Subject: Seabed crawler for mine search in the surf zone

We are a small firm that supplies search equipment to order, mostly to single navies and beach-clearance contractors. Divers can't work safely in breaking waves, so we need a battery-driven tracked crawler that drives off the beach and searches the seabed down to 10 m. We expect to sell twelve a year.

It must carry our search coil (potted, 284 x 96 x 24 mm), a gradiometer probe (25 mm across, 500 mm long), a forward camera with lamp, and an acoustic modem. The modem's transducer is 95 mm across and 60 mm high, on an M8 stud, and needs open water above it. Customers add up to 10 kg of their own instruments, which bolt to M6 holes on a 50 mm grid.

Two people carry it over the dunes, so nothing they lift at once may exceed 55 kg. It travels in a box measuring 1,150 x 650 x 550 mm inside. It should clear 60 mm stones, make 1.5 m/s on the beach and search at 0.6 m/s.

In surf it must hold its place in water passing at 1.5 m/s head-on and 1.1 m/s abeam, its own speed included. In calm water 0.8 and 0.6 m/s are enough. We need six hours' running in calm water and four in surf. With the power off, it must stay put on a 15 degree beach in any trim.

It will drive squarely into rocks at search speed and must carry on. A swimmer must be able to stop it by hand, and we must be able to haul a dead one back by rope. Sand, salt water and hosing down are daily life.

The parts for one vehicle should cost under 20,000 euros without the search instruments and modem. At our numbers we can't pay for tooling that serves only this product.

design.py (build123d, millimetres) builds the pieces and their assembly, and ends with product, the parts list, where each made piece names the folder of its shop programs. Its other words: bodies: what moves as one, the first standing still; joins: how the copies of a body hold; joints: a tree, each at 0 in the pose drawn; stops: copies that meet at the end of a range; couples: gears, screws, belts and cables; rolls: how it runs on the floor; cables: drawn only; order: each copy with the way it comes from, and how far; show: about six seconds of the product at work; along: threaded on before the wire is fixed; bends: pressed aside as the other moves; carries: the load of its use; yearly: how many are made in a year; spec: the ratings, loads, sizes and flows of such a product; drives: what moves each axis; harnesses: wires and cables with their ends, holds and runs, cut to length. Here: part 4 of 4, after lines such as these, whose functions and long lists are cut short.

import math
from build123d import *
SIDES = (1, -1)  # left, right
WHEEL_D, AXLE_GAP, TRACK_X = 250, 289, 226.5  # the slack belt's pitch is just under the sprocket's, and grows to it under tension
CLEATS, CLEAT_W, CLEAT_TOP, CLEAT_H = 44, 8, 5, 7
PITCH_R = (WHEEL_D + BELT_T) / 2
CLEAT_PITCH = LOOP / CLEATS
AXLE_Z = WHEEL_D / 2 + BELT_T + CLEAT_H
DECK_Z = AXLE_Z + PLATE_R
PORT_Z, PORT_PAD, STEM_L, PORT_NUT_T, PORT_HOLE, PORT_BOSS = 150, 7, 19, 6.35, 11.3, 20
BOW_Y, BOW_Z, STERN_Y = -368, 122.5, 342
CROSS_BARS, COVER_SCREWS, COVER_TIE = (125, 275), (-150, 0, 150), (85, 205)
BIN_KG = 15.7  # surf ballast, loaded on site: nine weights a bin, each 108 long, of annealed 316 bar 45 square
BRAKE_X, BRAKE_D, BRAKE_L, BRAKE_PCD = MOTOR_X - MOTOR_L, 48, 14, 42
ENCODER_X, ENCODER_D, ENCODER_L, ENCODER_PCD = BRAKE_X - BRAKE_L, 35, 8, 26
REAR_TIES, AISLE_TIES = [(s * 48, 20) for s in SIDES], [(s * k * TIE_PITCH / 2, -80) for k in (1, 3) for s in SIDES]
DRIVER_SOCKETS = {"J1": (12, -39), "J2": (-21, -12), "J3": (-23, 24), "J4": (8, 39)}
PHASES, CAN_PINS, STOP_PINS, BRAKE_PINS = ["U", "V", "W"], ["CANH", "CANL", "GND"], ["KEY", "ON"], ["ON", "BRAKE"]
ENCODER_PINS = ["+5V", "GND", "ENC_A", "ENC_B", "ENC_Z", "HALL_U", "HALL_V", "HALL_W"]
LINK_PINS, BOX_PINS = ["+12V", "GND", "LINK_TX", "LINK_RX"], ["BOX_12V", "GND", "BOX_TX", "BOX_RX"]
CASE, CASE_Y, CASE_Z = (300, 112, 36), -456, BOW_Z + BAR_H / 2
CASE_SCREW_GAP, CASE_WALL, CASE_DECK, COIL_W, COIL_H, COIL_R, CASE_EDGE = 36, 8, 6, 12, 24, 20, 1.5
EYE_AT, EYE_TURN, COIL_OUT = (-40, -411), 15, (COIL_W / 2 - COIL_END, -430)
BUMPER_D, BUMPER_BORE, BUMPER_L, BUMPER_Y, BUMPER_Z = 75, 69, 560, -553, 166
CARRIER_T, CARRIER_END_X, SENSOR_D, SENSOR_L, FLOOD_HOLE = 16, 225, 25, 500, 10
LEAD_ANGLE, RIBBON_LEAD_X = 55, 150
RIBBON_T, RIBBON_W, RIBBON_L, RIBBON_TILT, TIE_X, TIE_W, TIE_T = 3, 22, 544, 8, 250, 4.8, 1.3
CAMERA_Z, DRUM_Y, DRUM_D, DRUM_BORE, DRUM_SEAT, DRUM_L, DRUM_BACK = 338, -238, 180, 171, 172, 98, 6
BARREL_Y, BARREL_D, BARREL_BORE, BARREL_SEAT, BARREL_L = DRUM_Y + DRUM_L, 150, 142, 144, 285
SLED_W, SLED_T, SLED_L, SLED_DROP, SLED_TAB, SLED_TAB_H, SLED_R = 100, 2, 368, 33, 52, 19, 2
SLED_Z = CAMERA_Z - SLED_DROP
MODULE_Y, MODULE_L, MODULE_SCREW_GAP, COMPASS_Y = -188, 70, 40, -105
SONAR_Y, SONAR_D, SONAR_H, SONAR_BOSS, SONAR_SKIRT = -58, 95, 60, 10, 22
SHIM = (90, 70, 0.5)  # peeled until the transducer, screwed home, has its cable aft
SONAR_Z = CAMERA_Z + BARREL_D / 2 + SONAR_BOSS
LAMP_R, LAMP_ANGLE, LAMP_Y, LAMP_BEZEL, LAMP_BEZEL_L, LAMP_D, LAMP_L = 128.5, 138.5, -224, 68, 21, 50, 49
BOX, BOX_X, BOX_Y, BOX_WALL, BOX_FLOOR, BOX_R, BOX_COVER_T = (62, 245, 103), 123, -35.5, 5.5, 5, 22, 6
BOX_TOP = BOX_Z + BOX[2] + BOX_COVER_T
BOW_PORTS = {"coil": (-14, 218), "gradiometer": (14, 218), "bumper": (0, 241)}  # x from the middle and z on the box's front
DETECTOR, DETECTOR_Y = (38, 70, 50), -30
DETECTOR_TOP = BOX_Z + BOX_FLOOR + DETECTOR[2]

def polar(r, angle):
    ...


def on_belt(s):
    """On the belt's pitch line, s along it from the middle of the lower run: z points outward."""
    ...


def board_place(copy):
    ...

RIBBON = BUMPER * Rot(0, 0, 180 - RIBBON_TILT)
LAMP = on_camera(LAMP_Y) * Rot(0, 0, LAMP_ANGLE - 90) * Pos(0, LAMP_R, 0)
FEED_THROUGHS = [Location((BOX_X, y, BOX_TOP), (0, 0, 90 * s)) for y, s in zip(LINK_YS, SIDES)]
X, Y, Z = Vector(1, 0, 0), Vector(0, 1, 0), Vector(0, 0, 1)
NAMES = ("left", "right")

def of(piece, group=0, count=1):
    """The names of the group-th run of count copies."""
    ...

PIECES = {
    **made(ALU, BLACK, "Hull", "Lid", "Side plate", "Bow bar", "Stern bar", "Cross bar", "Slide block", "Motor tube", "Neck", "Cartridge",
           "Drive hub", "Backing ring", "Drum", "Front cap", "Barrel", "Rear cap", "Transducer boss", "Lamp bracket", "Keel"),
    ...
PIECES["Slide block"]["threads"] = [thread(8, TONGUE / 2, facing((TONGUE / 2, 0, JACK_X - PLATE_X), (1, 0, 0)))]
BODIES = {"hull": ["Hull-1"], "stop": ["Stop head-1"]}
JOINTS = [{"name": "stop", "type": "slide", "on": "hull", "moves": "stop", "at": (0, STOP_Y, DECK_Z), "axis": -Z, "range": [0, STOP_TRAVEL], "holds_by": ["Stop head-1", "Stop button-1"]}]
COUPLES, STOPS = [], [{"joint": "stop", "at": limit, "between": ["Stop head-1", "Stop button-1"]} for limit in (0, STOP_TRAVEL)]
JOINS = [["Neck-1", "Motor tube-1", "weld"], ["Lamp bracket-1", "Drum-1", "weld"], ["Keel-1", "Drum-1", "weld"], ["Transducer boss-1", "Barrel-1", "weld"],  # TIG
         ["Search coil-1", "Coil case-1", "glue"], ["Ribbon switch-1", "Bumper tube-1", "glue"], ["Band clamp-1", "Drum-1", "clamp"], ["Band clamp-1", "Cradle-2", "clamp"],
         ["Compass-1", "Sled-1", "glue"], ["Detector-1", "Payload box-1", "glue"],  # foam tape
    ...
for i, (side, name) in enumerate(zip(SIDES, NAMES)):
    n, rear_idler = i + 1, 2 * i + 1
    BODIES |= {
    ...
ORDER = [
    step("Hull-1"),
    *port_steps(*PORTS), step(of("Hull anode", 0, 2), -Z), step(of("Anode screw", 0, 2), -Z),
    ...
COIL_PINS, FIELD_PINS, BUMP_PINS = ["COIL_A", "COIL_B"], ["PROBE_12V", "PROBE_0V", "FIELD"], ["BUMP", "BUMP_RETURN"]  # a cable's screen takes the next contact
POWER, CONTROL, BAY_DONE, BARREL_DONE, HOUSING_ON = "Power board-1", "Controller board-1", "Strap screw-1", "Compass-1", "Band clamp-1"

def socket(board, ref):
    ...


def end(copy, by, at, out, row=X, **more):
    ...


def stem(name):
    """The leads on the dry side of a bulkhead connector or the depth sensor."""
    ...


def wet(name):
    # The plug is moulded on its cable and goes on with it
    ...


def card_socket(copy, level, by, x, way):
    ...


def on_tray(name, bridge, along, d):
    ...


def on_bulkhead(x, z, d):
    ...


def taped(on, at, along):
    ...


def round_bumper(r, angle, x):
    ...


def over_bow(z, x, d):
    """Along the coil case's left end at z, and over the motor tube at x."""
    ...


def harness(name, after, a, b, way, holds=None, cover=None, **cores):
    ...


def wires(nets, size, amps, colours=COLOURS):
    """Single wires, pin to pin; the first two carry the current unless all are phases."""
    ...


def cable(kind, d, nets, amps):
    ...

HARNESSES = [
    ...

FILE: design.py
    harness("Heading", BARREL_DONE, end("Compass-1", "lead", (20, COMPASS_Y + 15, SLED_Z + SLED_T + 10), Y, pitch=1.2), card_socket("Mission computer-1", 0, "JST GH 4", 20, -1),
            [55, (20, -66, 326)], wires=wires(["+5V", "GND", "HEAD_TX", "HEAD_RX"], "AWG28", 0.05)),

    *[harness(f"Box {name} port", "Detector-1", stem(name), end("Detector-1", plug, (BOX_X + x, DETECTOR_Y - DETECTOR[1] / 2, BOW_PORTS[name][1] + 6), -Y), [75], cover="twisted", wires=wires(nets, size, amps))
      for name, plug, x, nets, size, amps in (("coil", "JST VH 3", -11, COIL_PINS + ["SCREEN"], "AWG22 PTFE", 0.5), ("gradiometer", "JST PH 4", 12, FIELD_PINS + ["SCREEN"], "AWG26", 0.05),
                                              ("bumper", "JST PH 2", 8, BUMP_PINS, "AWG26", 0.01))],
    {"name": "Box supply", "after": "Detector-1",
     "ends": {"port": stem("detector"), "detector": end("Detector-1", "JST XH 4", (BOX_X, DETECTOR_Y + 20, DETECTOR_TOP), Z, fitted_in_place=True),
              **{name: end(copy, "lead", (place * Pos(0, 0, -STEM_L)).position, -Z) for name, copy, place in zip(("back", "out"), of("Feed-through", 0, 2), FEED_THROUGHS)}},
     "runs": [["port", 140, (130, 42, 255), (134, 22, 262), (134, 12, 284), (128, -4, 284), "detector"], ["port", 80, (116, 38, 272), (118, 14, 274), "out"],
              ["back", 140, (120, -74, 268), (112, -50, 272), (114, -24, 290), "detector"]],
     "wires": [[BOX_PINS[0], "port.1", "out.1", "AWG24 red", 0.6], [BOX_PINS[0], "back.1", "detector.1", "AWG24 red", 0.6],
               *[[net, f"port.{k}", f"detector.{k}", size, amps] for k, (net, _, _, size, amps) in enumerate(wires(BOX_PINS, "AWG24", 0.6)[1:], 2)]]},
    harness("Arming link", "Box screw-1", *[end(copy, "mould", (place * Pos(7.5, 0, 4.5)).position, place.x_axis.direction) for copy, place in zip(of("Feed-through", 0, 2), FEED_THROUGHS)],
            [76, (BOX_X - 6, -40, BOX_TOP + 5)], wires=wires(BOX_PINS[:1], "AWG14 silicone", 0.6)),

    # Each bow sensor comes with its own moulded cable and plug, and passes no closed hole. Shrink sleeve guards the cables where they could chafe.
    harness("Bumper switch", "Rack screw-1", end("Ribbon switch-1", "mould", (RIBBON * Pos(BUMPER_D / 2 + 0.5, RIBBON_W / 2, RIBBON_LEAD_X)).position, RIBBON.y_axis.direction), wet("bumper"),
            [58, round_bumper(40, 228, RIBBON_LEAD_X), "chin", 132, (152, -490, 134), "case", 155, (150, -378, 154), (144, -336, 184), "crest", 110, (130, -240, 224)],
            {"chin": taped("Bumper tube-1", round_bumper(BUMPER_D / 2 + 2, 270, RIBBON_LEAD_X), Y)} | over_bow(144, 140, 3.5), cables=cable("2x0.14 black cable", 3.5, BUMP_PINS, 0.01)),
    {"name": "Gradiometer", "after": "Rack screw-1", "ends": {"a": end("Gradiometer-1", "mould", (SENSOR_L / 2, BUMPER_Y, BUMPER_Z), X, Y), "b": wet("gradiometer")},
     "holds": {"guard": {"at": round_bumper(39, LEAD_ANGLE, 270), "along": (-0.7, *polar(1, LEAD_ANGLE))},
               "back": taped("Bumper tube-1", round_bumper(BUMPER_D / 2 + 2.2, LEAD_ANGLE, 205), -X)} | over_bow(153, 148, 4),
     "runs": [{"via": ["a", 56, round_bumper(6, LEAD_ANGLE, 267), round_bumper(23, LEAD_ANGLE, 275), "guard"], "cover": "shrink"},
              ["guard", 71, round_bumper(49, LEAD_ANGLE, TIE_X), "back", 150, (172, -522, 194), (158, -495, 176), (154, -462, 158), "case", 150, (152, -378, 162), (150, -336, 187), "crest", 97, (141, -240, 211), "b"]],
     "cables": cable("3x0.14 screened white cable", 4, FIELD_PINS, 0.05)},
    {"name": "Coil", "after": "Pedestal screw-1", "ends": {"a": end("Search coil-1", "mould", (*COIL_OUT, CASE_Z + COIL_H), Z, Y), "b": wet("coil")},
     "holds": {"eye": {"tie": "Cable eye-1", "at": Vector(*EYE_AT, CASE_Z + CASE[2] + 20.2) + Vector(polar(5.3, EYE_TURN + 90)), "along": (*polar(1, EYE_TURN), 0)},
               "guard": {"at": (-12, -288, 209), "along": (-0.05, 1, 0)}, "deck": taped("Lid-1", (50, -252, DECK_Z + 3.4), X)},
     "runs": [["a", 118, (-118, -425, 192), (-80, -416, 193), "eye", 146, (-6, -386, 196), (2, -350, 201), "guard"],
              {"via": ["guard", 87, (2, -257, 205), "deck", 103, (96, -244, 211), "b"], "cover": "shrink"}],
     "cables": cable("2x0.34 screened yellow cable", 5.1, COIL_PINS, 0.5)},
    harness("Stop", HOUSING_ON, wet("button"), wet("stop"), [125, (-16, 154, 150)], cables=cable("2x0.5 black cable", 5.5, STOP_PINS, 2)),
    harness("Transducer", HOUSING_ON, end("Transducer-1", "mould", (0, SONAR_Y + SONAR_D / 2 + 12, SONAR_Z + SHIM[2] + SONAR_H / 3), Y), wet("transducer"), [201, (0, 80, 444), (0, 145, 443), (0, 170, 431)],
            cables=cable("2x0.5 black cable", 7, ["PING_A", "PING_B"], 0.3)),
    harness("Lamp", HOUSING_ON, end("Lamp-1", "mould", (LAMP * Pos(0, 0, -LAMP_L)).position, Y), wet("lamp"), [230, (-92, -125, 412), (-80, -50, 358), "tape", 176, (-84, 100, 340), (-98, 150, 344), (-88, 173, 346)],
            {"tape": taped("Barrel-1", (-BARREL_D / 2 - 3, 30, CAMERA_Z), Y)}, cables=cable("2x0.5 black cable", 5.5, ["LAMP", "GND"], 0.5)),
    harness("Link", HOUSING_ON, wet("housing"), wet("link"), [186, (36, 167, 277), (34, 127, 250), (32, 87, 222)], cables=cable("4x0.5 black cable", 7, LINK_PINS, 1.6)),
    harness("Detector", HOUSING_ON, wet("detector"), wet("box"), [352, (123, 160, 324), (123, 240, 300), (112, 288, 260), (92, 270, 218), "tie", 168, (76, 140, 222), (65, 100, 228), (64, 80, 206)],
            {"tie": {"tie": "Stern cover-1", "at": (*COVER_TIE, DECK_Z + 3.7), "along": -Y}}, cables=cable("4x0.5 black cable", 7, BOX_PINS, 0.6))]

# The drives' leads come into the hull with the nose, and are only tied and plugged at this step
for i, (side, name) in enumerate(zip(SIDES, NAMES)):
    driver = f"Driver board-{i + 1}"
    phases = (board_place(driver) * Pos(*DRIVER_SOCKETS["J2"], 0)).position
    HARNESSES += [
        harness(f"{name.title()} motor", BAY_DONE, end(f"Motor stator-{i + 1}", "lead", (side * BRAKE_X, -AXLE_GAP - 12, AXLE_Z - 30), -X * side, Y, pitch=3.2), socket(driver, "J2"),
                [262, (side * 8, -284, 106), (side * 6, -258, 124), (side * 5, -238, AXLE_Z - 4), (side * 5, -206, AXLE_Z - 4), "tie", (42, 62)[i], (0, phases.Y - 8, 130)],
                on_tray("tie", AISLE_TIES[i], Y, 7), cover="braid", wires=wires(PHASES, "AWG16 silicone", 13, ["yellow", "red", "black"])),
        harness(f"{name.title()} encoder", BAY_DONE, end(f"Encoder-{i + 1}", "lead", (side * (ENCODER_X - ENCODER_L / 2), ENCODER_D / 2 - AXLE_GAP, AXLE_Z), Y), socket(driver, "J3"),
                [200, (side * 9, -236, AXLE_Z + 3), (side * 8, -206, AXLE_Z + 3), "tie", *([122, (18, -54, 150), (28, -32, 168)], [160, (-8, -50, 140), (-6, -38, 166), (-22, -46, 178), (-34, -62, 160)])[i]],
                on_tray("tie", AISLE_TIES[2 + i], Y, 3.6), cables=cable("8x0.05 screened cable", 3.6, ENCODER_PINS, 0.06)),
        harness(f"{name.title()} brake", BAY_DONE, end(f"Brake body-{i + 1}", "lead", (side * (BRAKE_X - 10), BRAKE_D / 2 - AXLE_GAP, AXLE_Z), Y, pitch=1.5), socket(POWER, f"J{8 + i}"),
                [220, (side * 4, -240, AXLE_Z + 9), (side * 3, -206, AXLE_Z + 9), (-14, -110, 138 + 4 * i), (-19, -93, 136 + 4 * i), "wall", 130 + 10 * i, (-78, -90, 146), (-90, -60, 150), (-92, -24 + 9 * i, 152)],
                on_bulkhead(-48, 135 + 5 * i, 2), cover="twisted", wires=wires(BRAKE_PINS, "AWG24", 0.2))]

# ---------------------------------------------------------------- the whole
product = {
    "name": "Surf-zone seabed crawler",
    "yearly": 12,

    "pieces": PIECES,
    "bodies": BODIES,
    "joins": JOINS,
    "joints": JOINTS,
    "stops": STOPS,
    "couples": COUPLES,
    # The tensioners stretch the belts, with the cleats that lie round the rear wheels.
    "bends": [[copy, f"Idler wheel-{i + 1}"] for i in range(2)
              for copy in of("Belt", i) + [cleat for k, cleat in enumerate(of("Cleat", i, CLEATS)) if on_belt((k + 0.5) * CLEAT_PITCH).position.Y > AXLE_GAP + PITCH_R / 4]],
    # 0.7 N m x 30 x 90% = 18.9 N m; 4000 rpm / 30 on a pitch circle of 255 is 1.78 m/s. Without power each brake holds 18 N m: a slope of 37 degrees, 21 with full bins.
    "drives": [{"joint": f"{name} drive", "by": of("Motor stator", i) + of("Motor rotor", i), "rated": 18, "peak": 30, "speed": 800, "brake": True} for i, name in enumerate(NAMES)],
    "rolls": {"along": -Y, "wheels": [[f"{name} drive", *of("Sprocket ring", i)] for i, name in enumerate(NAMES)]},
    # The deck takes further instruments. The bins are filled with weights at the water's edge for work in surf, and emptied to carry the crawler.
    "carries": [{"on": ["Lid-1"], "newtons": 100}, {"on": of("Ballast bin", 0, 2), "newtons": round(2 * BIN_KG * 9.81)}],
    # Rails. BAT: both packs in parallel, 25.2 V, a 25 A fuse each. LEFT, RIGHT: BAT through a 30 V DC relay and a 20 A fuse each, 13 A, precharged.
    #   ON: BAT through a 3 A fuse and the stop button, 2 A. +12V: the power board's converter, 3 A, 2.5 A used. BOX_12V: +12V through a 1.1 A fuse
    #   and the red arming link, 0.6 A. +5V: a 1 A converter on each driver and on the controller.
    #   CHARGE: the lid's capped socket by "Charge", 7 A for five hours, with both packs' thermistors; diodes keep its contacts dead.
    # Stop: the button ("Stop", "Hull stop port", power J6) opens ON, so that both relays and the logic drop and the brakes close.
    #   The controller drops relays and brakes on a leak or a lost link (RUN), and reads LEFT and RIGHT back to find a welded contact. There are no fans.
    # Motors: driver J2 by "Left motor" and "Right motor", 13 A, 22 A for seconds. Encoders: driver J3 by "Left encoder" and "Right encoder".
    # Brakes: power J8 and J9 by "Left brake" and "Right brake". Depth sensor: controller J6 by "Depth".
    # Leak probes: controller J7 and J9 by "Leak" and "Tube leak", computer by "Housing leak". Mission computer: controller J4 by "Hull link", "Link", "Housing link".
    # Camera: digitiser by "Video". Compass: computer by "Heading". Lamp: computer by "Housing lamp", "Lamp". Transducer: modem by "Housing transducer", "Transducer".
    # Search coil, gradiometer and ribbon switch: detector by "Coil", "Gradiometer", "Bumper switch" and their ports; detector: controller J5 by "Box supply", "Detector", "Hull detector port".
    "harnesses": HARNESSES,
    "cables": [{"d": 5, "finish": "white fabric", "through": [["hull", (0, STERN_Y + 28, AXLE_Z), (0.6, 0.7, 0.3)], ["hull", (250, 610, 262), (0.68, 0.64, 0.35)]]}],
    "order": ORDER,
    "show": [{"light": True, "seconds": 0.5}, {"move": {"roll": 800}, "seconds": 3, "steady": True}, {"move": {"roll": 500}, "seconds": 1.5}, {"move": {"roll": 900}, "seconds": 1.5}],
    "spec": {"grams": 41000, "size": [560, 1020, 483], "volts": 25.2, "watts": 144, "ip": 68, "run_hours": 6,
             "ballast_kg": 2 * BIN_KG, "water_current_m_s": {"head-on": 1.5, "abeam": 1.1, "head-on, bins empty": 0.8, "abeam, bins empty": 0.6},
             "loads": [{"joint": f"{name} drive", "newton_metres": 30} for name in NAMES] + [{"on": "Bumper tube-1", "newtons": 2600, "way": Y},  # a bump at 0.6 m/s with full bins
                       {"on": "Ballast bin-1", "newtons": 520, "way": -Y}]},  # the weights' thrust in that bump, alike in both bins
}
